Subject: rock breaker booms for our crushing stations

We build primary crushing stations for quarries and mines. Lumps that will not pass the bar grizzly over the feed hopper are now cleared with a hired excavator, and feeding stops while it works. We want a pedestal-mounted hydraulic rock breaker boom with its own electric power unit. We would take about 60 a year.

The bars lie 1 m below the machine's slab and run from 4.5 m to 5.8 m from the slewing axis. With the chisel upright, its point must reach all of that strip, from the bars up to slab level, over a swing of 150°. At the near edge it must also get 4 m below the slab, to free a blocked throat. We need 20 kN at the point, pressing down and raking in and out along the bars. The hammer should give 2,500 J about 360 times a minute and take the 100 mm chisels we stock. It fires for about 40% of the working time. Some sites will later hang a 900 kg hammer on the boom.

Everything that stands still must fit a slab of 4 m by 2 m. Our crew drills and bonds M36 anchors through the feet of the pedestal's base. The supply is 380 V, 50 Hz, three-phase, 100 A. Without oil, the whole outfit should weigh less than 8 t. It works outdoors in dust, rain and flying stone. A burst hose must not let a raised boom fall, and a stop button must halt all movement.

We are aiming at 110,000 euros ex works. We assume you have what any builder of heavy plant has: machine and welding shops, sheet and plate work, a paint line, and foundries, forges, heat treaters, moulders and hydraulics houses on call.

# The design

**What the strip of bars asks of the arm**

The point has to stay upright between 4.5 and 5.8 m, from slab level to 1 m below it. The load cases are 20 kN down, 20 kN in or out, a 900 kg hammer at full stretch, and the sideways shove when the arm slews against a rock.

One boom with the hammer hinged to its end is cheapest. To reach 5.8 m at the bars it must be 5.29 m long. At 4.5 m its end then stands so high that the upright chisel hangs 2.7 m above the slab. A second arm is needed.

I choose a boom of 3,600 mm between pins and a dipper of 2,421 mm, with the chisel's point 2,060 mm below the hammer's pivot. The strokes give the boom −26° to +80° and let the dipper straighten to within 20° of the boom's line. The greatest radius is 8.3 m, or 6.4 m with the chisel upright.

**Swinging 150° without a slewing ring**

A ring with a geared motor would turn further than anyone asks. At 97 kN·m on a pitch radius of 0.5 m it would also put 194 kN on its teeth, and every side blow would land there. The price aim settles it: a welded swing post on two kingpins, turned by two cylinders. Port reliefs let the joint yield to a blow.

In the middle one cylinder pushes 190 kN and the other pulls 113 kN, both on a lever of 322 mm, which makes 97 kN·m. The swing is 170°. The torque falls to 15 kN·m outward and 32 back at the ends. A sensor on the lower kingpin lets the controller slow the post before its welded stops.

The post's arms sit 575 mm apart. The arm's weight moment, about 145 kN·m at full reach, pulls the upper kingpin with 250 kN; a 900 kg hammer adds about 25 kN. Ribs 20 mm thick carry this to the pedestal's side walls, and a 30 mm doubler carries the shear past the rod windows.

**Two arms from one tube**

Tapered boxes would put material where the moment is, but each needs four cut plates and long seams. Both arms are instead 280 × 250 × 12 mm rectangular tube in S355, with 50 mm plates only at the pins. Running the boom's plates through its bare middle would add about 380 kg. If the whole slewing torque reached that bare tube, it would see 97.6 kN·m / 0.95 × 10⁶ mm³ = 103 MPa. Twist and the arm's weight come on top; that sum is still to be done before release. Slots in the plates give extra weld length on the tube's flat sides.

**Three cylinders against 20 kN**

At 200 bar:

- **Lift, 140/90 mm.** Pressing 20 kN at 6.4 m asks 123 kN·m. The cylinder pulls 181 kN on 0.76 m, which is 138 kN·m. With the boom right down the lever shrinks to 0.49 m; its push still gives 150 kN·m against an estimated 130 of weight.
- **Dipper, 130/80 mm.** Raking outward at 4.5 m on the bars asks 85 kN·m, plus about 20 of weight. On 0.70 m that is 150 kN, and it pulls 165. Closer in the demand rises to 161.
- **Tilt, 110/70 mm.** Raking outward asks 41.2 kN·m, plus about 2.5 of weight. At full upright reach on the bars the lever is 0.43 m, so it needs 102 kN and pulls 113.

Fully out, the dipper cylinder is 3,537 mm long. A bare 80 mm rod of that length buckles at 333 kN, so its push is relieved at 170 bar, or 226 kN. The barrel adds to that margin.

Lift, dipper and tilt have holding valves screwed to saddles on the barrel and joined to the ports by steel pipe, so a burst hose lies outside the locked oil. Without the tilt cylinder's valve the hammer would swing down until it hangs free. The slew cylinders use the tilt cylinder's bore, heads and pistons, so three of the five share parts.

**Pivots that survive shock and grit**

At the foot, with the tool on the bars, the lift cylinder at its 220 bar relief loads each side with 170 kN. Slewing adds a couple of 107 kN·m over about 0.47 m, or 228 kN, so the worse side sees about 400 kN. The pins are 42CrMo4, 90 mm here and at the other heavy pivots and 60 to 80 mm at the rest, hardened and ground. They run in greased phosphor bronze bushes, with rubber dust rings at the hubs. On the arm each pin is held by one cross bolt through a collar.

**A boxed hammer**

The percussion cell is bought: 2,500 J, 360 blows a minute, 100 mm tool. An open side-plate mount is lighter but leaves cell and hoses to the stone. I box it in 10 mm plate, between nitrile buffers and nylon guides, with wear plates at the foot. Eight M20 bolts hold it under the bracket, so another hammer can be fitted.

**Power and heat**

The cell takes 110 l/min at 160 bar, or 29 kW. A 37 kW motor drives a 74 cm³ load-sensing pump at 1,480 rpm, which gives 110 l/min. It draws 70 A. Of the motor's 37 kW about 15 leave as blows, so 22 kW × 0.4 = 8.8 kW remains for a 12 kW cooler. Tank, motor and cabinet stand beside the pedestal, with the motor behind the tank to save width.

**Hoses across a swinging joint**

Eight arm hoses rise to clamps in the hood's mouth, hang in a bight that feeds slew and lift, and pass through a rounded nylon fairlead on the post. Four go on along the boom's back and over the elbow. Cables run from a bought IP55 cabinet. Both stop buttons and the operator's plug lie in a two-channel safety circuit that drops the pump's contactor and the valves' supply.

**Making sixty a year**

Sixty sets do not repay casting patterns or forging dies, so no structural part is cast or forged.

- Plates are cut and welded. Hood, tank body and rear cover are cut and bent from S235.
- Bosses and hubs are turned with a shoulder, sit 1 mm loose in their cut holes on a jig mandrel, and are bored in line after welding. Their holes in the plates therefore need no accuracy.
- Barrels are bought honed. Rods are C45, hardened, ground and chromed. Glands and pistons are turned from ductile iron.
- Buffers are cut from sheet, and guides from nylon bar.

**Erection and service**

The frame goes down first. Its anchors lie outside the beams, so a drill comes straight down. The pedestal follows on a 10 mm rubber pad, with rubber-bushed sleeves round its twenty bolts. Then come the slew cylinders from the back, post, boom, dipper, bracket, hammer, valve bank, hood and power unit. The trunnion pins are tapped for a puller, and the upper ones draw through slots in the deck. One bolt frees each piston, and the gland then slides off for new seals.

**Check against the brief**

- Upright reach 4.5 to 5.8 m, bars to slab level: met; 6.4 m at the bars.
- 4 m down at the near edge: met, 4.66 m.
- Swing 150°: met, 170°.
- 20 kN over the strip: pressing met, 123 of 138 kN·m. Raking is not yet shown: the dipper cylinder is tightest, at 150 of 165 kN, with weight guessed and seal friction left out. Both must be worked out, and its bore enlarged if they take the rest.
- Hammer energy and rate: met by the bought cell. Its bore suits 100 mm chisels, but the buyer must send a drawing of theirs, to compare head and retainer flat.
- 900 kg hammer: open. It asks about 130 + 14 = 144 of the lift cylinder's 150 kN·m, on an estimated weight. The parts' true weights must settle it, or the cylinder must grow; to be tested with the boom right down.
- 40% firing: to be tested in summer; the cooler covers the hammer's heat, with about 3 kW left for the arm's moves, whose heat needs its own sum.
- Slab: met, about 3.56 by 1.75 m.
- M36 anchors: met, twelve 42 mm holes.
- Supply: met running, about 73 A. Even a soft start passes 100 A for some seconds, so the buyer must say what the site's fuses bear; starting current to be tested.
- Under 8 t: met at an estimated 6.25 t. The thick plates may bring it to about 7.2 t, so the first one is weighed.
- Burst hose: met for boom, dipper and hammer, by their holding valves.
- Stop: met by the safety circuit; to be tested.
- Dust, rain and stone: wipers, dust rings, IP55 cabinet and boxed hammer are drawn; sleeves for the open hoses at the elbow and between dipper and hammer are not, and must be added before release.
- Price: not costed, which must be done before release. The swing post, common tube, shared cylinder parts and absence of castings and forgings serve it.

Three weak spots remain. Sideways, 20 kN is there only near the middle of the swing and within about 4.8 m. The welds of the boom's head cap carry the twist of a stalled slew, estimated at 233 MPa and still to be tested. That is too much for a weld that every stall loads afresh: the joint of cap and tube must be made stronger and pass its test before release. And stalled sideways 4 m down at the near edge, the slew loads the foot pin with 107 / 4.5 × 6.7 = 159 kN·m instead of 107; that too is to be tested. The post's worse side then sees 170 + 159 / 0.47 = 508 kN, and the bushes, which sit closer together, see more. Pin, bushes and post must be worked out for this stall, and pass its test, before release. Both needs are missed as it stands: the model still lacks the stronger joint of cap and tube, and its pin, bushes and post are still those not worked out for this stall.

design.py (build123d, millimetres) builds the pieces and their assembly, and ends with product, the parts list, where each made piece names the folder of its shop programs. Its other words: bodies: what moves as one, the first standing still; joins: how the copies of a body hold; joints: a tree, each at 0 in the pose drawn; holds_by: the pair that keeps a setting, or hand, or load; stops: copies that meet at the end of a range; loops: pins that close a linkage; cables: drawn only; order: each copy with the way it comes from, and how far; show: about six seconds of the product at work; stands: false if it is held, hung or bolted down; mounted: what a wall, door or bench holds; yearly: how many are made in a year; spec: the ratings, loads, sizes and flows of such a product; drives: what moves each axis; tools: tool points with their payload. Part 1 of 6:

FILE: design.py
"""Pedestal rock breaker boom: a swing post, a boom, a dipper and a boxed hydraulic hammer, with their power unit."""

import math
from dataclasses import dataclass, replace

from build123d import *


# ---------------------------------------------------------------- axes
# The slew axis is the z axis. Each link is drawn in its side view: x along it, y up, z across, away from its left side.
SLEW_ANGLE, BOOM_ANGLE, DIPPER_ANGLE = 80, 51, -62.5
SLEW_END = 85  # to each side
FOOT, LIFT_BASE = (300, 1270), (680, 580)  # on the post
ELBOW, LIFT_TOP, DIPPER_BASE = (3600, 0), (3040, -330), (725, 285)  # on the boom
WRIST, DIPPER_TOP, TILT_BASE = (2400, 315), (-835, 120), (245, 565)  # on the dipper
BRACKET_PIVOT, TILT_TOP = (-215, 210), (345, 490)  # on the hammer, from the middle of its flange
SLEW_LUG, SLEW_Z = (170, 345), 730  # ahead of the slew axis and to each side; height
TRUNNION = (220, 850)  # to each side of the slew axis and behind it
BAR, RELIEF_BAR = 200, 220

# ---------------------------------------------------------------- fits and stock
PIN_PLAY, PRESS, SIDE_PLAY, LEAD_IN = 0.2, 0.09, 1, 1.5  # pressing closes a bush to 0.12 of play
WELD_GAP, WELD_STEP, WELD_BEVEL = 1, 5, 5  # a side: a boss lies loose in its torch-cut hole, on the jig's mandrel, and stops on a shoulder. Seams are without their beads
SEAM_GAP, BAFFLE_GAP = 0.1, 1.5  # a side: in a bored seat or a dressed seam; in rolled tube, on whose floor a baffle stands
BUSH_WALL, BUSH_FLANGE, BUSH_RIM = 5, 4, 15  # walls to DIN 1850
GREASE_GROOVE, GREASE_HOLE = (6, 1), 6  # wide and deep
COLLAR, CROSS_AT, SPOT_FACE = 45, 22, (32, 2.5)  # a boss stands out so far; its cross bolt from the end; seat across and deep
PROUD, DUST_CORD, DUST_STRETCH = 8, 6, 3  # a plain boss stands out by its weld
CENTRE_HOLE, PIN_CHAMFER = 12, 3
EDGE_BREAK = 0.5  # cut edges that a hand meets are ground off at 45 degrees before welding and paint, and small cut pieces are tumbled
PITCH = {6: 1, 8: 1.25, 10: 1.5, 12: 1.75, 16: 2, 20: 2.5, 24: 3}
CLEAR = {6: 6.6, 8: 9, 10: 11, 12: 13.5, 16: 17.5, 20: 22, 24: 25}
HEXAGON = {6: (10, 4, 5.2), 8: (13, 5.3, 6.8), 10: (16, 6.4, 8.4), 12: (18, 7.5, 10.8), 16: (24, 10, 14.8), 20: (30, 12.5, 18), 24: (36, 15, 21.5)}  # flats, head, nut
NUT_COLLAR = 0.3  # of the diameter

# ---------------------------------------------------------------- base frame and pedestal
BEAM, BEAM_WALL, BEAM_R = 180, 6, 12
CROSS_BEAM_L, CROSS_BEAM_Y, SIDE_BEAM_X = 1340, (415, 895, 1375), 520
SIDE_BEAM_L = CROSS_BEAM_Y[1] - CROSS_BEAM_Y[0] - BEAM
FRAME_FOOT, FRAME_FOOT_X = (300, 240, 30), 640
BEAM_END, FOOT_GUSSET = (200, 15), (95, 150, 15)  # a plate shuts each beam, and takes the anchors' pull from foot to frame plate; a gusset stands between the anchors
ANCHOR_X, ANCHOR_PITCH, ANCHOR_HOLE = 740, 120, 42  # for the site's M36 anchors, 51 kN each at most; beyond the frame plate, where a drill and a socket come straight down
BASE_W, BASE_L, BASE_Y, BASE_T, BASE_OPENING = 1380, 1230, 895, 30, (1080, 860)
PAD_T = 10
MOUNT_SLEEVE, MOUNT_FLANGE, MOUNT_WASHER, MOUNT_SQUEEZE = 38, (70, 10), 7, 1  # each bolt clamps a steel sleeve; the base plate floats between pad and washers
MOUNT_BUSH = 46  # a rubber bush is squeezed into the base plate's hole round each sleeve, so that all twenty share the slew's torque: 9 kN each at most
MOUNT_RISE = MOUNT_WASHER - MOUNT_SQUEEZE
FRAME_Z = FRAME_FOOT[2] + BEAM
BASE_Z = FRAME_Z + 2 * BASE_T + PAD_T
BASE_BOLTS = [(side * 648, (k - 4.5) * 125) for side in (-1, 1) for k in range(10)]
BOX_W, BOX_L, BOX_H, BOX_Y = 1200, 1060, 825, 355
FRONT_T, WALL_T, TOP_T, TOP_DROP = 30, 15, 15, 10
CENTRE_WEB = (300, 20)  # takes the kingpins' pull from the front plate to deck and base
INSIDE_W, SIDE_L = BOX_W - 2 * WALL_T, BOX_L - FRONT_T
DECK_L, DECK_Z = SIDE_L - WALL_T, BASE_Z + BOX_H - TOP_DROP
DECK_Y = BOX_Y + FRONT_T + DECK_L / 2
DRAIN_NOTCH, DRAIN_FROM_END = (140, 90), 25
WINDOW_OUT, WINDOW_TOP, WINDOW_R = 455, 855, 40  # the windows for the slew rods
WINDOW_FOOT, WINDOW_SHOULDER, MULLION = 650, 190, (60, 76)  # their inner ends are round, and the mullion of front and doubler is narrow only where the rods pass it
# Slewed, the boom pulls the upper kingpin sideways with 250 kN. Ribs behind both its tongues take that moment to the side walls, and a doubler takes the shear past the windows.
PEDESTAL_RIB, PEDESTAL_RIB_T = (210, 190, 80), 20  # deep in the middle, for how far, and deep at the wall
DOUBLER_T, DOUBLER_FOOT = 30, 590
REAR_RAIL, COVER_LAP, COVER_SCREW_X = 180, 50, (-500, 0, 500)  # the back is a screwed cover between two rails
BULGE, BULGE_Z, BULGE_LEAN = (1184, 260, 160), 760, 40  # wide, high, deep
HOSE_SLOT, HOSE_SLOT_X = (150, 640), 335  # for the slew hoses, and to reach the trunnions
PULLER_BAY = 110  # each slot opens over its trunnion pin, which is drawn straight up
GREASE_POINT, GREASE_HOSE, GREASE_END = (520, -30), 8, 35  # the trunnions are greased from nipples in the rear rails, by hoses
DECK_EARTH = (400, 1340)
SHELF_L, SHELF_T, SHELF_GAP = 260, 25, 220
LIFTING_LUG, LIFTING_LUG_AT = (100, 35, 32, 30, 20), (555, 420)  # long, high to the hole, radius, hole, thick
KING_R, KING_ARM_T, KING_Z = 110, 80, (335, 910)  # undersides of the post's arms
KING_GAP, KING_HUB_L = BUSH_FLANGE + SIDE_PLAY, KING_ARM_T + PROUD
TONGUE_T, TONGUE_W, TONGUE_NECK, TONGUE_TOE, TONGUE_FLARE = 50, 520, 320, 15, 90  # the flanks run out on the front plate in a radius
RIB_Z = KING_Z[1] - KING_GAP - PEDESTAL_RIB_T, KING_Z[1] + KING_HUB_L + KING_GAP + (TONGUE_T - PEDESTAL_RIB_T) / 2
FOOT_TONGUE_W, FOOT_TONGUE_T = 660, KING_Z[0] - KING_GAP - BASE_Z
TONGUE_WEB = (190, KING_HUB_L + 2 * KING_GAP, 40)
SLEW_STOP, SLEW_STOP_T, SLEW_STOP_HEEL = (160, 230), 50, 60  # it meets the edge of a post's arm between these levers
HOOD_W, HOOD_L, HOOD_H, HOOD_Y, HOOD_SHOULDER = 940, 680, 515, 925, 135
HOOD_T, HOOD_R, HOOD_FLANGE = 4, 6, 45  # the flanges turn outward, behind the pedestal's rim
HOOD_SCREWS = [(side * (HOOD_W / 2 + 25), end * 290) for side in (-1, 1) for end in (-1, 1)]
HOOD_NOTCH, HOOD_NOTCH_X = (260, 195), 150  # open below, so that the hood lifts off over the supply lines
VALVE_Y, VALVE_PITCH, VALVE_H, VALVE_PORT_Y, VALVE_STUB = 1000, 70, 110, 35, 60
VALVE_SCREWS = [(side * 230, end * 45) for side in (-1, 1) for end in (-1, 1)]
HOSE_STAND, HOSE_STAND_Y, HOSE_STAND_BAR = (330, 445, 30), 620, 35  # wide, high, thick: it holds the arm's eight hoses up in the hood's mouth
STAND_CLAMP_X = (40, 120)  # to each side: hammer and tilt; lift or dipper
# The slew's angle is read on the lower kingpin, from a magnet that the post carries over it
SENSOR, SENSOR_SCREWS, SENSOR_ANGLE, SENSOR_GAP = (44, 24, 6), 64, -30, 3  # across, high, and its flange's thickness
MAGNET_HEAD, MAGNET_L, MAGNET_TAP = 6, 16, 20
MAGNET_ARM, MAGNET_ARM_X = (35, 20), 140  # its section; it stands clear of the tongue
SENSOR_GLAND, SENSOR_GLAND_THREAD = (-70, 520), (20, 1.5)  # in the front plate

# ---------------------------------------------------------------- swing post
POST_IN, POST_CHEEK_T, POST_DOUBLER_T = 195, 40, 30
POST_FRONT, POST_FACE, POST_R = 495, 465, 105
POST_REAR, POST_SHOULDER, POST_FACE_T = FOOT[0] - POST_R, 1075, 40
POST_TOP = KING_Z[1] + KING_ARM_T
POST_OUT = POST_IN + POST_CHEEK_T + POST_DOUBLER_T
POST_LID_T, POST_LID_REAR = 30, 215
LIFT_LUG_T, LIFT_LUG_R, LIFT_LUG_Z, LIFT_LUG_HORN, LIFT_LUG_WAIST = 40, 100, (440, 825), 535, (580, 695)
LUG_PAD = (170, POST_OUT - POST_IN - LIFT_LUG_T)
SLEW_LUG_T, SLEW_LUG_R, SLEW_LUG_ROOT = 25, 70, (POST_REAR + 10, POST_FACE - 10)
KEEPER, KEEPER_SCREWS, KEEPER_SLOT, KEEPER_HEAD = (90, 44, 10), 50, (10.5, 8), 28  # slot wide and deep; the pin stands out
KEEPER_ANGLE = -15
ARM_HOLE, ARM_HOLE_X = 150, 270  # lightens each arm of the post, and drains it
# The hoses slide through a nylon fairlead near the slew axis, well over the kingpin and the front plate
FAIRLEAD_BORE, FAIRLEAD_SPIGOT, FAIRLEAD_FLANGE, FAIRLEAD_L, FAIRLEAD_R, FAIRLEAD_PCD = 150, 186, (240, 20), 44, 15, 212
FAIRLEAD_SLEEVE, FAIRLEAD_COLLAR = 12, (20, 1.5)  # its screws clamp steel sleeves, not the nylon
CARRIER_T, CARRIER_R, CARRIER_W, CARRIER_HEAD = 10, 15, 140, 122  # thick; the bend's radius; wide; the head's radius
CARRIER_FOOT, CARRIER_RISE, CARRIER_LEAN = 120, 380, 27  # on the lid; from there to the fairlead's middle; backward
CARRIER_SCREWS = [(x, side * 45) for x in (60, 100) for side in (-1, 1)]  # it comes off, to let the upper kingpin out

# ---------------------------------------------------------------- boom and dipper
TUBE_W, TUBE_H, TUBE_WALL, TUBE_R, CAP_T = 280, 250, 12, 30, 12
PLATE_T, PLATE_HALF, SLOT_W, EASE = 50, 140, 90, 20
ARM_OUT = TUBE_W / 2 + PLATE_T
BAFFLE_T, BAFFLE_INSET = 10, 190
END_CAP_LAND = 10  # a cap only just laps the tube's wall, and its weld fills the open corner: it carries the arm's twist into the tube
BOOM_TUBE = (110, 3230)
FOOT_PLATE = [(0, 0, 130), (960, -PLATE_HALF), (1180, 0), (930, PLATE_HALF), (*DIPPER_BASE, 85), (310, PLATE_HALF)]
FOOT_SLOTS = [(405, 310), (785, 310)]  # middle, length
HEAD_PLATE = [(2650, 0), (2920, -PLATE_HALF), (*LIFT_TOP, 105), (3440, -PLATE_HALF), (*ELBOW, 110), (3280, PLATE_HALF), (2890, PLATE_HALF)]
HEAD_SLOTS = [(3020, 325)]
DIPPER_Y, DIPPER_TUBE = 280, (-635, 2180)  # the tube's axis lies above the elbow
UNDER, OVER = DIPPER_Y - PLATE_HALF, DIPPER_Y + PLATE_HALF
TAIL_PLATE = [(*DIPPER_TOP, 85), (-620, UNDER), (500, UNDER), (760, DIPPER_Y), (510, OVER), (335, OVER), (*TILT_BASE, 85), (-270, OVER), (-650, OVER)]
TAIL_SLOTS = [(x, 320) for x in (-420, 0, 420)]
FORK_PLATE = [(1400, DIPPER_Y), (1640, UNDER), (2030, UNDER), (*WRIST, OVER - WRIST[1]), (1640, OVER)]
FORK_SLOTS = [(1835, 390)]
ELBOW_PAD, ELBOW_PAD_X = (700, TUBE_W, 15), 45
ELBOW_SEAT = DIPPER_Y - TUBE_H / 2 - ELBOW_PAD[2]
ELBOW_LUG, ELBOW_LUG_IN = [(0, 0, 110), (360, ELBOW_SEAT - 15), (360, ELBOW_SEAT), (-270, ELBOW_SEAT), (-270, ELBOW_SEAT - 15)], 50
HEAD_EYE_X, TAIL_EYE_X, FORK_EYE_X = 3020, -510, 1795
BOOM_CLAMP_X, BOOM_CLAMP_Z = (1360, 2360, 3190), 75
FOOT_CLAMP, TILT_CLAMP, HAMMER_CLAMP = (495, 180, 125), (-130, 440, 70), (465, 368, 0)  # place and heading of the hose
FIRST_CLAMP = (195, 40)  # on the boom's back, and to each side; the dipper hoses' clamp is stacked on the right one
CLAMP_H, CLAMP_L, CLAMP_W, CLAMP_PITCH, CLAMP_TAP = 48, 76, 30, 50, 18  # DIN 3015
STOP_VALVE, STOP_PAD, STOP_SCREWS, STOP_H = (1335, 275, -22), (100, 60), 70, 54
SUCTION_HOSE, HAMMER_HOSE, RAM_HOSE, TILT_HOSE, SENSE_HOSE = 60, 30, 22, 16, 13  # DN50, DN19, DN12, DN8, DN6

# ---------------------------------------------------------------- hammer bracket and housing
FLANGE, FLANGE_T = (536, 510), 25
FLANGE_BOLTS = [(x, side * 222) for side in (-1, 1) for x in (-238, -145, 145, 238)]
FLANGE_NUT_H = 22  # ISO 7040, class 10: its proof load of 260 kN is over the 203 of its 10.9 bolt
EAR_IN, EAR_T, CHEEK_T = 42, 50, 40
EAR = [(-70, FLANGE_T), (235, FLANGE_T), (235, 125), (*TILT_TOP, 75), (-70, 235)]
EAR_WEB, EAR_WEB_AT, EAR_WEB_ANGLE = (90, 2 * EAR_IN, 15), (-25, 75), 152  # between the ears; its middle and its upper face from the pin
CHEEK = [(-245, FLANGE_T), (260, FLANGE_T), (260, 225), (*BRACKET_PIVOT, 105)]
RIB_X, RIB_T, RIB = -65, 20, [(0, 0), (70, 0), (70, 15), (18, 190), (0, 190)]
CASE_H, CASE_TOP, CASE_NOSE, CASE_SINK = 1300, (244, 165), (145, 130), (12, 8)  # half length and half width; the shells end short of both faces
CASE_T, CASE_R, SOLE_T, SOLE_HOLE = 10, 30, 30, 125
HOSE_WINDOW, HOSE_WINDOW_AT = (85, 160), (-42, -285)
GAS_HOLE, GAS_Y = 65, -275
GUARD, GUARD_AT = (105, 55, 10, 60), (40, -392)  # straight legs, radius, thick, high; its corner
WEAR_T, WEAR_TOP = 20, -860
WEAR_PLATE = [(-230, -CASE_H + 25), (-190, -CASE_H), (125, -CASE_H), (160, WEAR_TOP), (-175, WEAR_TOP), (-165, -1160), (-230, -1185)]
WEAR_BOLTS, WEAR_POCKET = [(side * 80, y) for side in (-1, 1) for y in (-900, -965, -1110, -1205)], 54
WEAR_HOLES = [(-60, -1040), (-62, -1158), (62, -1158)]
GREASE_PORTS, GREASE_PORT_D, WEAR_SLOT_L = [(0, -963), (0, -1130)], 25, 60  # through plate, shell and guide to the nipple of each tool bush; the upper one is a slot in the plate
GUIDE_SCREW, GUIDE_THREAD = (46, 16, 35), 12  # head across and high, and length
GUIDE_INSERT = (16, 1.5, 22)  # thread, pitch and length: each screw clamps the shell to a steel insert
PLUG_AT, PLUG_D, PLUG_COLLAR = (46, -1045), 56, (80, 20)  # in line with the retainer; the collar across and high
PLUG_PLAY, PLUG_GRIP, PLUG_PIN = 0.5, (42, 6, 4), 8  # the neck to pull it by: across, wide, and the head over it; a spring pin locks it in the collar
WEAR_STRIP = (120, 520, 15)
WEAR_LIP = (WEAR_STRIP[0], 50, 10)  # over the foot of each strip
GUIDE_W, GUIDE_PLAY, GUIDE_HOLE, BUFFER_T = (200, 130), 0.5, 62, 25  # side and end guides
CELL_FLOAT = 12  # the guides end so far under the cell's shoulder; a blank blow sinks it 2.5 into its buffer
GUIDE_STOP = (80, 20, 15)  # inside the housing, over each end guide

# ---------------------------------------------------------------- percussion cell
BODY, FRONT_HEAD = (250, 200), (220, 190)
BUFFER_SQUEEZE = 5  # the flange bolts preload the cell with about 24 kN
CELL_TOP, BODY_TOP, BODY_FOOT, CELL_FOOT = BUFFER_SQUEEZE - 2 * BUFFER_T, -300, -760, -CASE_H + SOLE_T + BUFFER_T
TIE_RODS, TIE_D, TIE_NUT, TIE_FOOT = [(x * 82, z * 68) for x in (-1, 1) for z in (-1, 1)], 24, 30, -840
STRIKER, STRIKER_L, STRIKER_FOOT, BLOW = (84, 104, 94), 640, -880, 100  # top, land and foot diameters
TOOL_D, TOOL_BORE, TOOL_BUSH, TOOL_L, TOOL_LIFT = 100, 101, 130, 930, 40
RETAINER, RETAINER_D, RETAINER_L = PLUG_AT, 40, FRONT_HEAD[1] + 10
NIPPLE_POCKET, GREASE_WAY = (24, 12), 5  # across and deep: the nipples lie sunk in the front head
SPOOL_X, SPOOL, SPOOL_SHIFT = -92, (32, 42, 36), 20  # foot, body and top diameters
PORT_AT, PORT_D = (-42, -325), 26.44  # G 3/4
ACCUMULATOR_Y, ACCUMULATOR_STUD = -470, 18

# ---------------------------------------------------------------- power unit
TANK_L, TANK_W, TANK_H, TANK_AT, TANK_T, TANK_R, TANK_END_T, LID_T = 1100, 550, 610, (1880, 605), 5, 8, 10, 12
LID_Z = BEAM + TANK_H + LID_T
SKID_L, SKID_X, SKID_Y = 1240, (-460, 0, 460), 950
SKID_ANCHORS = (50, SKID_L - 50)  # for M16, inside the open ends
SUMP_AT = (-180, -230)  # a second plug in the floor, between the skids
SIGHT_AT, SIGHT_PITCH = (-430, 430), 176
DRAIN_AT = (170, 110)
SUCTION_AT, SUCTION_HOLE, SUCTION_PCD, SUCTION_PAD = (-230, 95), 90, 130, (160, 25)  # the strainer is screwed to a pad on the tank's back
MANHOLE, MANHOLE_PCD, MANHOLE_COVER, GASKET_T = 280, 320, 360, 4
MANHOLE_SCREWS = [(MANHOLE_PCD / 2 * math.cos(math.radians(a)), MANHOLE_PCD / 2 * math.sin(math.radians(a))) for a in range(0, 360, 45)]
FILTER_AT, FILTER_HOLE, FILTER_PITCH = (125, -170), 100, 140  # on the lid, from its middle
MANIFOLD_AT, MANIFOLD_PITCH, BREATHER_AT, FLOAT_AT = (-110, -190), 200, (450, -220), (-120, 150)
CASE_DRAIN_AT, LID_EARTH, DROP_PIPE, RELIEF_PIPE = (50, 230), (-230, 170), 330, 25  # relief and case drain end under the oil
COOLER_AT, COOLER, COOLER_LEG = (320, -75), (90, 400, 430), 110
COOLER_SCREWS = [(x, y) for x in (-75, 75) for y in (-150, 150)]
CABINET, CABINET_AT, CABINET_T = (295, 680, 730), (1280, 770, 865), 2  # middle of the doors' lower edge
STAND, STAND_WALL, STAND_H, STAND_Y, STAND_HOLES, STAND_ACCESS = 50, 4, 650, (-315, 60), (150, 570), 16
MOTOR_AT, MOTOR_H, MOTOR_FEET, MOTOR_PLATE = (2090, 1310), 225, (149, 286, 356), (700, 440, 20)  # IEC 225S
MOTOR_BOLTS = [(MOTOR_FEET[0] + x * MOTOR_FEET[1], y * MOTOR_FEET[2] / 2) for x in (0, 1) for y in (-1, 1)]
MOTOR_WINDOW = (340, 180)  # between the skids, and between the motor's feet
MOTOR_PLATE_X, MOTOR_FOOT_T, BELL_L, PUMP_L, PUMP_FLANGE_T = 140, 28, 220, 260, 20

# ---------------------------------------------------------------- cylinders
GLAND_FLANGE, GLAND_SPIGOT, RING_L, RING_NECK = 30, 95, 110, (16, 40)  # the head ring's neck and its cone end so far from the barrel
RING_LEAD_IN, RING_BLEND = (2, 6), (1, 10)  # deep and long, 18 degrees to ISO 3601-2: the seals go in over it; its edges are rounded, at the face and into the bore
CAP_L, CAP_SPIGOT, CAP_LAND, CAP_ROOT = 75, 8, (10, 2), 2  # the piston stops on the land: wide and high; root face of the bevel for the weld
CUSHION, SPEAR, SPEAR_PLAY = (50, 55), (30, 8), 0.4  # the cap's pocket, across and deep; the piston's spear, long and tapered, throttles the last oil
# A cartridge in each cap lets the oil past the spear: freely onto the whole piston as it starts, and at the relief pressure as it is braked
BYPASS_THREAD, BYPASS_TAP, BYPASS_NOSE, BYPASS_WELL, BYPASS_Z = (20, 1.5), 15, 14, 36, 40
BYPASS_SEAT, BYPASS_FLOOR, BYPASS_WAY = 62, 32, (38, 10)  # from the axis: its shoulder; the floor of its chamber; the drilling to the piston, and its size
ROD_PLAY, ROD_SEAT, ROD_TAP, PISTON_PLAY = 0.1, 40, 50, 0.4
ROD_LEAD_IN = (5, 30)  # long and its angle, at the piston's end: the seals slide on over it
ROD_BEVEL, ROD_PILOT = 15, (25, 15)  # the groove that the eye's weld fills; the pilot that centres the eye, across and long
ROD_SEAL, WIPER, PISTON_SEAL, WEAR_BAND = (7.5, 10), (4, 5), (7.75, 6.3), (2.5, 15)  # deep and wide; the piston seal's groove is to ISO 7425-1
ROD_SEAL_GROOVE = 11  # the standard length for a U-cup of 10, whose heel lies on the outer wall
WIPER_SHOULDER, WIPER_RELIEF, WIPER_LIP = 2, 4, 3  # the lip stands out through a bore so much larger than the rod
STOP_WALL, STOP_PLAY, STOP_SPIGOT = 10, 1, (18, 15)  # the stop tube slips over the rod; its spigot, so much over the rod and so long, is pressed into the piston
GLAND_CORD, PISTON_CORD, SEAL_CORD, SQUEEZE = 5, 3, 5, 0.8  # O-rings
GLAND_BACKUP, PISTON_BACKUP = 1.8, 1.4  # thick, to ISO 3601-4: back-up rings shut the gap behind the gland's O-ring, and on both sides of the piston's
PORT_THREAD, PORT_BOSS, PORT_SPIGOT, PORT_BORE, PORT_INSET = (22, 1.5), (36, 22), (24, 3), 12, (35, 30)  # M22 x 1.5; from the cap's outer face, and from the head ring
PORT_HOLE = 10  # deburred; the piston's rings cross it only when they are put in
BANJO_H, BANJO_REACH, HOSE_BANJO_REACH, PIPE_SEAT = 30, 55, 70, 20
PIPE_D, PIPE_WALL, PIPE_R = 20, 3, 50
BAND_T, BAND_W, BAND_EAR, BAND_GAP = 20, 12, 20, 1
HOLDING_VALVE, VALVE_SEAT = (120, 90, 60), 20  # its face that lies on the saddles is so far from the pipe's axis
SADDLE_T, SADDLE_PITCH, SADDLE_SCREWS, SADDLE_TAP = 20, 96, 64, 13
TRUNNION_BLOCK, TRUNNION_PIN, TRUNNION_SEAT = (180, SHELF_GAP - 2 * KING_GAP, 100), 60, 32


@dataclass(frozen=True)
class Ram:
    """A cylinder along x, from its base pin or trunnion. Ports are turned about it from the left side."""
    bore: float
    rod: float
    tube: float
    ring: float  # head ring and gland flange
    pin: float
    eye_r: float
    eye_w: float
    neck: float  # from the pin to the foot of the eye
    shank: float  # from the pin to the rod
    piston: float
    screws: int
    screw: int
    pcd: float
    rear: float  # outer face of the cap
    front: float  # outer face of the gland
    closed: float  # between the pins, with the piston on the cap
    stop: float  # length of the stop tube, which ends the stroke
    ports: tuple
    valve: float = 0
    bands: tuple = ()

    @property
    def barrel_from(self):
        return self.rear + CAP_L

    @property
    def ring_from(self):
        return self.front - GLAND_FLANGE - RING_L

    @property
    def barrel_l(self):
        return self.ring_from - self.barrel_from

    @property
    def rod_l(self):
        return self.closed - self.shank - (self.barrel_from + CAP_SPIGOT + self.piston - ROD_SEAT)

    @property
    def port_x(self):
        return self.rear + PORT_INSET[0], self.ring_from - PORT_INSET[1]

    @property
    def pipe_out(self):
        return self.tube / 2 + PORT_BOSS[1] + BANJO_H / 2


# Raking outward with 20 kN asks a pull of 161 kN of the dipper cylinder and 101 of the tilt cylinder; at 200 bar they give 165 and 113.
# The dipper cylinder's push is relieved at 170 bar: fully out, it then has 2.6 against buckling.
LIFT_RAM = Ram(140, 90, 170, 220, 90, 80, 100, 110, 275, 100, 12, 16, 185, rear=110, front=1860, closed=2400, stop=185, ports=(0, -90), valve=590, bands=(720,))
DIPPER_RAM = Ram(130, 80, 150, 190, 80, 70, 80, 95, 185, 90, 12, 12, 162, rear=95, front=1930, closed=2200, stop=200, ports=(180, 180), valve=400, bands=(1050,))
TILT_RAM = Ram(110, 70, 130, 160, 70, 60, 80, 85, 115, 80, 8, 12, 136, rear=85, front=1440, closed=1690, stop=75, ports=(180, 180), valve=300, bands=(800,))
SLEW_RAM = replace(TILT_RAM, rear=-710, front=380, closed=518, stop=0, valve=0, bands=())


@dataclass(frozen=True)
class Boss:
    """The welded bosses of a pin: the left one has a collar for the cross bolt, the right one is plain."""
    pin: float
    outside: float
    length: float
    plain: float
    spigot: float  # from the inner end to the shoulder, which bears on the plate
    bolt: int


BOSS_90 = Boss(90, 130, POST_OUT - POST_IN + COLLAR, POST_OUT - POST_IN + PROUD, POST_OUT - POST_IN, 16)
TALL_BOSS_90 = replace(BOSS_90, spigot=PLATE_T)  # in a single plate: elbow and kingpins
LONG_BOSS_90 = Boss(90, 140, 215, 146, 146 - PROUD, 16)
BOSS_80 = Boss(80, 120, PLATE_T + COLLAR, PLATE_T + PROUD, PLATE_T, 12)
LONG_BOSS_80 = Boss(80, 120, ARM_OUT + COLLAR - EAR_IN, ARM_OUT + PROUD - EAR_IN, ARM_OUT - EAR_IN, 12)
BOSS_70 = Boss(70, 110, EAR_T + COLLAR, EAR_T + PROUD, EAR_T, 12)
LONG_BOSS_70 = replace(LONG_BOSS_80, pin=70)
BOSS_60 = replace(BOSS_70, pin=TRUNNION_PIN, outside=100, spigot=SHELF_T)  # holds a trunnion pin, which has only this one support
LIFT_IN = LIFT_RAM.eye_w / 2 + 2
FORK_HUB_L = TUBE_W - 2 * KING_GAP
# pin, outside, length, and the length of the thicker middle, on whose shoulders the plates bear
FOOT_HUB, ELBOW_HUB, WRIST_HUB = (90, 150, 2 * ARM_OUT, TUBE_W), (90, 150, FORK_HUB_L, 2 * ELBOW_LUG_IN), (80, 140, FORK_HUB_L, 2 * (EAR_IN + EAR_T))
HUB_BUSH_L, KING_BUSH_L, HUB_SEAT, HUB_RELIEF = 90, 38, 92, 4
KING_SLEEVE = replace(TALL_BOSS_90, plain=TONGUE_T + PROUD)
KING_HUB = replace(BOSS_90, pin=BOSS_90.pin + 2 * BUSH_WALL, outside=160, plain=KING_HUB_L, spigot=KING_ARM_T)  # its bore is the bushes' seat
KINGPIN_L = TONGUE_T + KING_HUB_L + 2 * KING_GAP + BOSS_90.length
SLEW_GAP = SLEW_RAM.eye_w + 2 * SIDE_PLAY
SLEW_PIN_L = SLEW_GAP + 2 * SLEW_LUG_T + KEEPER_HEAD
PULLER_HEAD, PULLER_THREAD = 30, (16, 24)  # a trunnion pin stands so far out of its boss, and is tapped for a puller: thread and depth
TRUNNION_PIN_L = TRUNNION_SEAT - 2 + KING_GAP + BOSS_60.length + PULLER_HEAD


# ================================================================ modelling helpers
def polar(radius, degrees):
    return radius * math.cos(math.radians(degrees)), radius * math.sin(math.radians(degrees))


def circle_of(count, diameter):
    return [polar(diameter / 2, 360 * (k + 0.5) / count) for k in range(count)]


def outline(corners, ease=0):
    """A plate's outline, anticlockwise. (x, y) is a corner, rounded by ease; (x, y, r) is a round end about that centre."""
    nodes = [(Vector(c[0], c[1]), c[2] if len(c) > 2 else 0) for c in corners]
    runs = []
    for (a, ra), (b, rb) in zip(nodes, nodes[1:] + nodes[:1]):
        way = math.degrees(math.atan2((b - a).Y, (b - a).X) - math.asin((rb - ra) / (b - a).length)) - 90
        runs.append((a + Vector(polar(ra, way)), b + Vector(polar(rb, way)), way))
    with BuildSketch() as sketch:
        with BuildLine():
            for (centre, r), before, after in zip(nodes, runs[-1:] + runs, runs):
                if r:
                    CenterArc(centre, r, before[2], (after[2] - before[2]) % 360)
                Line(after[0], after[1])
        make_face()
        if ease:
            fillet([v for v in sketch.vertices() if any(not r and (Vector(v) - p).length < 0.01 for p, r in nodes)], ease)
    return sketch.sketch


def holes(points, d):
    with Locations(*points):
        Circle(d / 2, mode=Mode.SUBTRACT)


def slots(places, y):
    for x, length in places:
        with Locations((x, y)):
            SlotOverall(length, SLOT_W, mode=Mode.SUBTRACT)


def windows(points, size, radius):
    with Locations(*points):
        RectangleRounded(*size, radius, mode=Mode.SUBTRACT)


def rod(a, b, d, mode=Mode.ADD):
    a, b = Vector(a), Vector(b)
    add(Solid.make_cylinder(d / 2, (b - a).length, Plane(a, z_dir=b - a)), mode=mode)


def bore(a, b, d):
    rod(a, b, d, Mode.SUBTRACT)


def block(x, y, z, mode=Mode.ADD):
    add(Solid.make_box(x[1] - x[0], y[1] - y[0], z[1] - z[0], Plane((x[0], y[0], z[0]))), mode=mode)


def about(size, middle=0):
    return middle - size / 2, middle + size / 2


def turned(profile, mode=Mode.ADD):
    """Revolves a half section of (diameter, z) about z."""
    revolve(Plane.XZ * Face(Wire.make_polygon([(d / 2, z, 0) for d, z in profile])), Axis.Z, mode=mode)


def hexagon(a, b, flats, mode=Mode.ADD):
    a, b = Vector(a), Vector(b)
    section = Face(Wire.make_polygon([(*polar(flats / math.sqrt(3), 60 * k), 0) for k in range(6)]))
    add(Solid.extrude(Plane(a, z_dir=b - a) * section, b - a), mode=mode)


def tap_drill(d, pitch=None):
    return {8: 6.8, 12: 10.2}.get(d, d - (pitch or PITCH[d])) if not pitch else d - pitch


def tapped(at, way, d, depth, pitch=None, deep=0):
    """A blind tapped hole: the thread, and three pitches of drilled hole or more."""
    bore(at, Vector(at) + Vector(way) * depth, d)
    drilled(at, way, tap_drill(d, pitch), deep or depth + 3 * (pitch or PITCH[d]))


def drilled(at, way, d, depth):
    """A blind hole, with the drill's point."""
    half = [(0, 0), (d / 2, 0), (d / 2, depth), (0, depth + d / 2 / math.tan(math.radians(59)))]
    add(Plane(at, z_dir=way) * Solid.revolve(Face(Wire.make_polygon([(r, 0, z) for r, z in half])), 360, Axis.Z), mode=Mode.SUBTRACT)


def tapped_both_sides(points, thick):
    """M8 for a hose clamp, from either face, so that one plate serves left and right."""
    for x, y in points:
        bore((x, y, 0), (x, y, thick), tap_drill(8))
        bore((x, y, 0), (x, y, CLAMP_TAP), 8)
        bore((x, y, thick), (x, y, thick - CLAMP_TAP), 8)


def across(place, pitch):
    """Two points to either side of a hose that passes place = (x, y, heading)."""
    return [(place[0] + dx, place[1] + dy) for dx, dy in (polar(side * pitch / 2, place[2] + 90) for side in (-1, 1))]


def break_edges(part, open_holes=()):
    """Chamfers outline and openings on both faces of a plate, or both ends of a section. Of the round holes only those of these diameters lie open."""
    levels = part.faces().filter_by(Plane.XY).group_by(Axis.Z)
    chamfer([edge for face in levels[0] + levels[-1] for edge in face.edges() if edge in face.outer_wire().edges() or not edge.is_closed or round(2 * edge.radius) in open_holes], EDGE_BREAK)


def strap(length, width, thick, dressed=False):
    with BuildPart() as part:
        with BuildSketch():
            Rectangle(length, width)
        extrude(amount=thick)
        if dressed:
            break_edges(part)
    return part.part


def box_section(w, h, wall, radius):
    with BuildSketch() as sketch:
        RectangleRounded(w, h, radius)
        RectangleRounded(w - 2 * wall, h - 2 * wall, radius - wall, mode=Mode.SUBTRACT)
    return sketch.sketch


def folded_section(points, thick, radius):
    """The section of a sheet folded along points, which run anticlockwise on its outer face; a flange may turn the other way."""
    line = [Vector(p) for p in points]
    inward = [Vector(-(b - a).Y, (b - a).X).normalized() for a, b in zip(line, line[1:])]
    inner = [p + (m + n) * (thick / (1 + m.dot(n))) for p, m, n in zip(line, inward[:1] + inward, inward + inward[-1:])]
    convex = [m.cross(n).Z > 0 for m, n in zip(inward, inward[1:])]
    with BuildSketch() as sketch:
        with BuildLine():
            FilletPolyline(*line, radius=[radius + thick * out for out in convex])
            FilletPolyline(*inner, radius=[radius + thick * (not out) for out in convex])
            Line(line[0], inner[0])
            Line(line[-1], inner[-1])
        make_face()
    return sketch.sketch


# ================================================================ base frame and pedestal
def beam(length):
    with BuildPart() as part:
        extrude(box_section(BEAM, BEAM, BEAM_WALL, BEAM_R), length)
    return part.part


def make_cross_beam():
    return beam(CROSS_BEAM_L)


def make_side_beam():
    return beam(SIDE_BEAM_L)


def make_frame_foot():
    with BuildPart() as part:
        with BuildSketch():
            RectangleRounded(*FRAME_FOOT[:2], EASE)
            holes([(ANCHOR_X - FRAME_FOOT_X, y) for y in about(ANCHOR_PITCH)], ANCHOR_HOLE)
        extrude(amount=FRAME_FOOT[2])
        break_edges(part)
    return part.part


def make_beam_end():
    return strap(BEAM_END[0], BEAM, BEAM_END[1], dressed=True)


def make_foot_gusset():
    long, high, thick = FOOT_GUSSET
    with BuildPart() as part:
        extrude(outline([(0, 0), (long, 0), (long, thick), (thick, high), (0, high)]), thick)
    return part.part


def base_layer(thick, hole, dressed=False):
    with BuildPart() as part:
        with BuildSketch():
            RectangleRounded(BASE_W, BASE_L, 10)
            windows([(0, 0)], BASE_OPENING, 80)
            holes(BASE_BOLTS, hole)
        extrude(amount=thick)
        if dressed:
            break_edges(part)
    return part.part


def make_frame_plate():
    return base_layer(BASE_T, 24, dressed=True)


def make_shock_pad():
    return base_layer(PAD_T, MOUNT_SLEEVE + 2)


def make_base_plate():
    return base_layer(BASE_T, MOUNT_BUSH - MOUNT_SQUEEZE, dressed=True)


def mount_sleeve_profile():
    (rim, thick), foot = MOUNT_FLANGE, -(MOUNT_RISE + BASE_T + PAD_T)
    return [(CLEAR[24], foot), (MOUNT_SLEEVE - 2, foot), (MOUNT_SLEEVE, foot + 1), (MOUNT_SLEEVE, 0), (rim, 0), (rim, thick - 1), (rim - 2, thick), (CLEAR[24], thick)]


def make_mount_sleeve():
    with BuildPart() as part:
        turned(mount_sleeve_profile())
    return part.part


def make_mount_washer():
    return flat_ring(MOUNT_SLEEVE, MOUNT_FLANGE[0], MOUNT_WASHER)


def make_mount_bush():
    return flat_ring(MOUNT_SLEEVE, MOUNT_BUSH, BASE_T)


def slew_windows(mullion):
    """Cuts both from a sketch whose y is the height over the floor."""
    radius = SLEW_Z - WINDOW_FOOT
    with BuildSketch(mode=Mode.PRIVATE) as window:
        add(outline([(mullion / 2 + radius, SLEW_Z, radius), (WINDOW_OUT, WINDOW_FOOT), (WINDOW_OUT, WINDOW_TOP), (WINDOW_SHOULDER, WINDOW_TOP)], WINDOW_R))
        mirror(about=Plane.YZ)
    add(window.sketch, mode=Mode.SUBTRACT)


def make_pedestal_front():
    with BuildPart() as part:
        with BuildSketch():
            with Locations((0, BASE_Z)):
                Rectangle(BOX_W, BOX_H, align=(Align.CENTER, Align.MIN))
            slew_windows(MULLION[0])
            holes([SENSOR_GLAND], SENSOR_GLAND_THREAD[0])
        extrude(amount=FRONT_T)
        break_edges(part)
    return part.part


def make_front_doubler():
    with BuildPart() as part:
        with BuildSketch():
            with Locations((0, DOUBLER_FOOT)):
                Rectangle(INSIDE_W, RIB_Z[0] - DOUBLER_FOOT, align=(Align.CENTER, Align.MIN))
            slew_windows(MULLION[1])
        extrude(amount=DOUBLER_T)
    return part.part


def make_pedestal_rib():
    (deep, flat_to, end), inner, outer = PEDESTAL_RIB, CENTRE_WEB[1] / 2, INSIDE_W / 2
    with BuildPart() as part:
        extrude(outline([(inner, 0), (outer, 0), (outer, end), (flat_to, deep), (inner, deep)]), PEDESTAL_RIB_T)
    return part.part


def make_pedestal_side():
    x = SIDE_L / 2 - DRAIN_FROM_END - DRAIN_NOTCH[0] / 2
    with BuildPart() as part:
        with BuildSketch():
            Rectangle(SIDE_L, BOX_H, align=(Align.CENTER, Align.MIN))
            windows([(-x, 0), (x, 0)], (DRAIN_NOTCH[0], 2 * DRAIN_NOTCH[1]), EASE)
        extrude(amount=WALL_T)
        break_edges(part)
    return part.part


def make_pedestal_web():
    """It is notched over the doubler."""
    with BuildPart() as part:
        with BuildSketch():
            with Locations((0, BASE_Z)):
                Rectangle(CENTRE_WEB[0], DECK_Z - TOP_T - BASE_Z, align=Align.MIN)
            with Locations((0, DOUBLER_FOOT - WELD_GAP)):
                Rectangle(DOUBLER_T, RIB_Z[0] - DOUBLER_FOOT + 2 * WELD_GAP, align=Align.MIN, mode=Mode.SUBTRACT)
        extrude(amount=CENTRE_WEB[1])
    return part.part


RAIL_TAPS = [(x, REAR_RAIL / 2 - COVER_LAP / 2) for x in COVER_SCREW_X]
RAIL_NIPPLES = [(side * GREASE_POINT[0], GREASE_POINT[1]) for side in (-1, 1)]


def make_pedestal_rail():
    with BuildPart() as part:
        with BuildSketch():
            Rectangle(INSIDE_W, REAR_RAIL)
            holes(RAIL_TAPS, 10)
            holes(RAIL_NIPPLES, NIPPLE_THREAD[0])
        extrude(amount=WALL_T)
        break_edges(part)
    return part.part


# The rear cover bulges over the tails of the slew cylinders
COVER_H, COVER_Z = BOX_H - 2 * REAR_RAIL + 2 * COVER_LAP, BASE_Z + BOX_H / 2
COVER_SCREWS = [(x, y) for x in COVER_SCREW_X for y in about(COVER_H - COVER_LAP)]
BULGE_SLOPE, BULGE_FOOT = math.tan(math.radians(BULGE_LEAN)), HOOD_T * math.sin(math.radians(BULGE_LEAN))
BULGE_RIGHT = [(BULGE[0] / 2, BULGE_FOOT), (BULGE[0] / 2 - (BULGE[2] - BULGE_FOOT) * BULGE_SLOPE, BULGE[2])]
BULGE_LINE = BULGE_RIGHT + [(-x, y) for x, y in BULGE_RIGHT[::-1]]


def make_rear_cover_frame():
    with BuildPart() as part:
        with BuildSketch():
            RectangleRounded(BOX_W, COVER_H, 10)
            windows([(0, BULGE_Z - COVER_Z)], (INSIDE_W, BULGE[1] - 2 * HOOD_T), 5)
            holes(COVER_SCREWS, CLEAR[10])
        extrude(amount=HOOD_T)
        break_edges(part)
    return part.part


def make_rear_cover():
    with BuildPart() as part:
        extrude(folded_section(BULGE_LINE, HOOD_T, HOOD_R), BULGE[1] / 2, both=True)
        break_edges(part)
    return part.part


def make_rear_cover_lid():
    half, deep = BULGE[0] / 2 - HOOD_T * math.cos(math.radians(BULGE_LEAN)), BULGE[2] - HOOD_T
    right = [(half, 0), (half - deep * BULGE_SLOPE, deep)]
    with BuildPart() as part:
        extrude(outline(right + [(-x, y) for x, y in right[::-1]], HOOD_R + 1), HOOD_T)
        break_edges(part)
    return part.part


DECK_TAPS = [((x, y + HOOD_Y - DECK_Y), 10) for x, y in HOOD_SCREWS] + [((x, y + VALVE_Y - DECK_Y), 10) for x, y in VALVE_SCREWS] + [((DECK_EARTH[0], DECK_EARTH[1] - DECK_Y), 10)]


def make_pedestal_deck():
    with BuildPart() as part:
        with BuildSketch():
            Rectangle(INSIDE_W, DECK_L)
            windows([(x, HOOD_Y - DECK_Y) for x in (-HOSE_SLOT_X, HOSE_SLOT_X)], HOSE_SLOT, 50)
            with Locations(*[(side * (TRUNNION[0] + HOSE_SLOT_X) / 2, TRUNNION[1] - DECK_Y) for side in (-1, 1)]):
                SlotCenterToCenter(HOSE_SLOT_X - TRUNNION[0], PULLER_BAY, mode=Mode.SUBTRACT)
            for point, d in DECK_TAPS:
                holes([point], d)
        extrude(amount=TOP_T)
        break_edges(part)
    return part.part


def keeper_screws(pin, centre, angle):
    """The keeper's two screws, beside a pin."""
    dx, dy = polar(pin / 2 - KEEPER_SLOT[1] + KEEPER[1] / 2, angle)
    return across((centre[0] + dx, centre[1] + dy, angle), KEEPER_SCREWS)


TRUNNIONS = [(x, 0) for x in (-TRUNNION[0], TRUNNION[0])]


def make_trunnion_shelf():
    with BuildPart() as part:
        with BuildSketch():
            Rectangle(INSIDE_W, SHELF_L)
            holes(TRUNNIONS, seat(BOSS_60))
        extrude(amount=SHELF_T)
    return part.part


def tongue(corners, thick, flare=0):
    """The first corner may be rounded."""
    with BuildPart() as part:
        with BuildSketch() as sketch:
            add(outline([(0, 0, KING_R), *corners, *[(-x, y) for x, y in corners[::-1]]]))
            if flare:
                fillet([sketch.vertices().sort_by_distance((side * corners[0][0], corners[0][1], 0))[0] for side in (-1, 1)], flare)
            holes([(0, 0)], seat(BOSS_90))
        extrude(amount=thick)
        break_edges(part)
    return part.part


def make_foot_tongue():
    return tongue([(FOOT_TONGUE_W / 2, BOX_Y - 80), (FOOT_TONGUE_W / 2, BOX_Y)], FOOT_TONGUE_T)


def make_tongue():
    return tongue([(TONGUE_NECK / 2, BOX_Y - TONGUE_TOE), (TONGUE_W / 2, BOX_Y - TONGUE_TOE), (TONGUE_W / 2, BOX_Y)], TONGUE_T, TONGUE_FLARE)


def make_tongue_web():
    return strap(*TONGUE_WEB)


def make_slew_stop():
    """Its face lies where the straight edge of the post's arm comes to at the end of the slew."""
    edge = SLEW_END - 180 + math.degrees(math.atan2(POST_IN, POST_REAR) + math.acos(KING_R / math.hypot(POST_REAR, POST_IN)))
    near, far = (Vector(KING_R, -lever).rotate(Axis.Z, edge + 90) for lever in SLEW_STOP)
    with BuildPart() as part:
        extrude(outline([(near.X, near.Y), (far.X, far.Y), (far.X, BOX_Y), (SLEW_STOP_HEEL, BOX_Y)]), SLEW_STOP_T)
        break_edges(part)
    return part.part


def make_lifting_lug():
    length, height, radius, hole, thick = LIFTING_LUG
    with BuildPart() as part:
        with BuildSketch():
            add(outline([(-length / 2, 0), (length / 2, 0), (0, height, radius)]))
            holes([(0, height)], hole)
        extrude(amount=thick)
    return part.part


STAND_CLAMPS = [side * x for side in (-1, 1) for x in STAND_CLAMP_X]


def make_hose_stand():
    """A hand reaches through it to the valve's levers."""
    wide, high, thick = HOSE_STAND
    with BuildPart() as part:
        with BuildSketch():
            Rectangle(wide, high, align=(Align.CENTER, Align.MIN))
            windows([(0, 0)], (wide - 2 * HOSE_STAND_BAR, 2 * (high - HOSE_STAND_BAR)), EASE)
        extrude(amount=thick)
        break_edges(part)
        for x in STAND_CLAMPS:
            tapped((x, high, thick / 2), (0, -1, 0), 8, CLAMP_TAP)
    return part.part


HOOD_RIGHT = [(HOOD_W / 2 + HOOD_FLANGE, HOOD_T), (HOOD_W / 2, HOOD_T), (HOOD_W / 2, HOOD_H - HOOD_SHOULDER), (HOOD_W / 2 - HOOD_SHOULDER, HOOD_H)]
HOOD_LINE = HOOD_RIGHT + [(-x, y) for x, y in HOOD_RIGHT[::-1]]

def make_hood():
    with BuildPart() as part:
        extrude(folded_section(HOOD_LINE, HOOD_T, HOOD_R), HOOD_L / 2, both=True)
        rims = ShapeList(part.faces().sort_by(axis)[end] for axis in (Axis.X, Axis.Z) for end in (0, -1))
        chamfer(rims.edges(), EDGE_BREAK)
        for x, z in HOOD_SCREWS:
            bore((x, 0, z), (x, HOOD_T, z), CLEAR[10])
    return part.part


def make_hood_back():
    half, top = HOOD_W / 2 - HOOD_T, HOOD_H - HOOD_T
    shoulder = HOOD_SHOULDER - HOOD_T * (1 - math.tan(math.radians(22.5)))
    right = [(half, HOOD_T), (half, top - shoulder), (half - shoulder, top)]
    with BuildPart() as part:
        with BuildSketch():
            add(outline(right + [(-x, y) for x, y in right[::-1]], HOOD_R + 1))
            windows([(HOOD_NOTCH_X, 0)], (HOOD_NOTCH[0], 2 * HOOD_NOTCH[1]), 30)
        extrude(amount=HOOD_T)
        break_edges(part)
    return part.part


# ================================================================ swing post
def post_side(front, thick):
    with BuildPart() as part:
        with BuildSketch():
            add(outline([(POST_REAR, KING_Z[0]), (front, KING_Z[0]), (front, POST_SHOULDER), (*FOOT, POST_R)]))
            holes([FOOT], seat(BOSS_90))
        extrude(amount=thick)
        break_edges(part)
    return part.part


def make_post_cheek():
    return post_side(POST_FRONT, POST_CHEEK_T)


def make_post_doubler():
    return post_side(POST_FACE + 5, POST_DOUBLER_T)


def make_post_face():
    return strap(2 * POST_IN, POST_TOP - KING_Z[0], POST_FACE_T, dressed=True)


POST_LID_L = POST_FACE - POST_LID_REAR
CARRIER_TAPS = [(x - POST_LID_L / 2, y) for x, y in CARRIER_SCREWS]


def make_post_lid():
    with BuildPart() as part:
        with BuildSketch():
            Rectangle(POST_LID_L, 2 * POST_IN)
            holes(CARRIER_TAPS, 12)
        extrude(amount=POST_LID_T)
    return part.part


def make_post_arm():
    right = [(POST_REAR, -POST_IN), (POST_FACE - POST_FACE_T, -POST_IN)]
    with BuildPart() as part:
        with BuildSketch():
            add(outline([(0, 0, KING_R), *right, *[(x, -y) for x, y in right[::-1]]]))
            holes([(0, 0)], seat(KING_HUB))
            holes([(ARM_HOLE_X, 0)], ARM_HOLE)
        extrude(amount=KING_ARM_T)
        break_edges(part, [ARM_HOLE])
        grease_way((0, KING_R, KING_HUB_L / 2), (0, 0, KING_HUB_L / 2), lean=KING_NIPPLE)
    return part.part


KING_NIPPLE = 45  # round from the side toward the back
NIPPLE_THREAD, NIPPLE_TAP = (10, 1), 8  # M10 x 1


def grease_way(mouth, centre, lean=0):
    """A tapped hole for a grease nipple, drilled through to the bore."""
    mouth = Vector(mouth).rotate(Axis.Z, lean)
    way = (Vector(centre) - mouth).normalized()
    bore(mouth, centre, tap_drill(*NIPPLE_THREAD))
    bore(mouth, mouth + way * NIPPLE_TAP, NIPPLE_THREAD[0])


def make_lift_lug():
    low, high = LIFT_LUG_Z
    with BuildPart() as part:
        with BuildSketch() as sketch:
            add(outline([(POST_FACE, low), (*LIFT_BASE, LIFT_LUG_R), LIFT_LUG_WAIST, (LIFT_LUG_HORN, high), (POST_FACE, high)]))
            fillet(sketch.vertices().sort_by_distance((*LIFT_LUG_WAIST, 0))[0], 70)
            fillet(sketch.vertices().sort_by_distance((LIFT_LUG_HORN, high, 0))[0], 30)
            holes([LIFT_BASE], seat(BOSS_90))
        extrude(amount=LIFT_LUG_T)
        break_edges(part)
    return part.part


def make_lug_pad():
    with BuildPart() as part:
        with BuildSketch():
            Circle(LUG_PAD[0] / 2)
            holes([(0, 0)], seat(BOSS_90))
        extrude(amount=LUG_PAD[1])
    return part.part


KINGPIN_TOP = KING_Z[0] + KING_HUB_L + KING_GAP + BOSS_90.length
MAGNET_Z = KINGPIN_TOP + SENSOR[1] + SENSOR_GAP + MAGNET_HEAD


def make_magnet_arm():
    (wide, thick), foot, inner = MAGNET_ARM, KING_Z[0] + KING_ARM_T, MAGNET_ARM_X
    with BuildPart() as part:
        with BuildSketch() as sketch:
            add(outline([(inner, foot), (inner + wide, foot), (inner + wide, MAGNET_Z + wide), (-thick, MAGNET_Z + wide), (-thick, MAGNET_Z), (inner, MAGNET_Z)]))
            fillet(sketch.vertices().filter_by_position(Axis.X, inner, inner + wide).filter_by_position(Axis.Y, MAGNET_Z, MAGNET_Z + wide), EASE)
        extrude(amount=thick)
        tapped((0, MAGNET_Z, thick / 2), (0, 1, 0), 10, MAGNET_TAP)
    return part.part


# The carrier's foot lies on z = 0, and its stem leans back from the line x = 0. The stem is drawn on its own plane, with the fairlead's middle as origin.
STEM = Rot(0, -CARRIER_LEAN, 0) * Pos(0, 0, CARRIER_RISE) * Rot(0, 90, 0)
CARRIER_SETBACK = (CARRIER_R + CARRIER_T) * math.tan(math.radians(45 - CARRIER_LEAN / 2))
FAIRLEAD_SCREWS = circle_of(4, FAIRLEAD_PCD)


def carrier_blank(length):
    """The head, and so much of the stem."""
    with BuildSketch() as sketch:
        Circle(CARRIER_HEAD)
        Rectangle(length, CARRIER_W, align=(Align.MIN, Align.CENTER))
        fillet(sketch.vertices().filter_by_position(Axis.X, 1, CARRIER_HEAD, (False, False)), 2 * EASE)
        holes([(0, 0)], FAIRLEAD_SPIGOT + 2 * SIDE_PLAY)
        holes(FAIRLEAD_SCREWS, 8)
    return sketch.sketch


def make_hose_carrier():
    fold = [polar(2 * CARRIER_SETBACK, 90 + CARRIER_LEAN), (0, 0), (CARRIER_FOOT, 0)]
    with BuildPart() as part:
        extrude(Plane.XZ * folded_section(fold, CARRIER_T, CARRIER_R), CARRIER_W / 2, both=True)
        extrude(STEM * carrier_blank(CARRIER_RISE - 2 * CARRIER_SETBACK), CARRIER_T)
        for x, y in CARRIER_SCREWS:
            bore((x, y, 0), (x, y, CARRIER_T), CLEAR[12])
    return part.part


def fairlead_profile():
    """Its flange stands on z = 0."""
    (rim, thick), tip = FAIRLEAD_FLANGE, FAIRLEAD_FLANGE[1] - FAIRLEAD_L
    return [(FAIRLEAD_BORE, tip), (FAIRLEAD_SPIGOT - 2, tip), (FAIRLEAD_SPIGOT, tip + 1), (FAIRLEAD_SPIGOT, 0), (rim, 0), (rim, thick - 1), (rim - 2, thick), (FAIRLEAD_BORE, thick)]


def make_fairlead():
    with BuildPart() as part:
        turned(fairlead_profile())
        fillet(part.edges().filter_by(GeomType.CIRCLE).group_by(SortBy.RADIUS)[0], FAIRLEAD_R)
        for x, y in FAIRLEAD_SCREWS:
            bore((x, y, 0), (x, y, FAIRLEAD_FLANGE[1]), FAIRLEAD_SLEEVE)
    return part.part


SLEW_LUG_TAPS = keeper_screws(SLEW_RAM.pin, SLEW_LUG, KEEPER_ANGLE)


def make_slew_lug():
    rear, front = SLEW_LUG_ROOT
    with BuildPart() as part:
        with BuildSketch():
            add(outline([(rear, POST_OUT), (front, POST_OUT), (front, POST_OUT + 20), (*SLEW_LUG, SLEW_LUG_R)]))
            holes([SLEW_LUG], SLEW_RAM.pin)
            holes(SLEW_LUG_TAPS, 12)
        extrude(amount=SLEW_LUG_T)
        break_edges(part, [SLEW_RAM.pin])
    return part.part


# ================================================================ boom and dipper
BOOM_CLAMPS = [FIRST_CLAMP, *[(x, BOOM_CLAMP_Z) for x in BOOM_CLAMP_X]]
BOOM_TAPS = [(x, side * z) for x, z in BOOM_CLAMPS for side in (-1, 1)]


def arm_tube(ends, taps=()):
    with BuildPart() as part:
        extrude(Plane.YZ.offset(ends[0]) * box_section(TUBE_H, TUBE_W, TUBE_WALL, TUBE_R), ends[1] - ends[0])
        chamfer(part.faces().filter_by(Plane.YZ).edges(), EDGE_BREAK)
        for x, z in taps:
            bore((x, TUBE_H / 2, z), (x, TUBE_H / 2 - TUBE_WALL, z), 8)
    return part.part


def make_boom_tube():
    return arm_tube(BOOM_TUBE, BOOM_TAPS)


def make_dipper_tube():
    return arm_tube(DIPPER_TUBE)


def tube_plate(inset, thick, vent, dressed=False):
    with BuildPart() as part:
        with BuildSketch():
            RectangleRounded(TUBE_W - 2 * inset, TUBE_H - 2 * inset, TUBE_R - inset)
            holes([(0, -TUBE_H / 2 + 35)], vent)
        extrude(amount=thick)
        if dressed:
            break_edges(part)
    return part.part
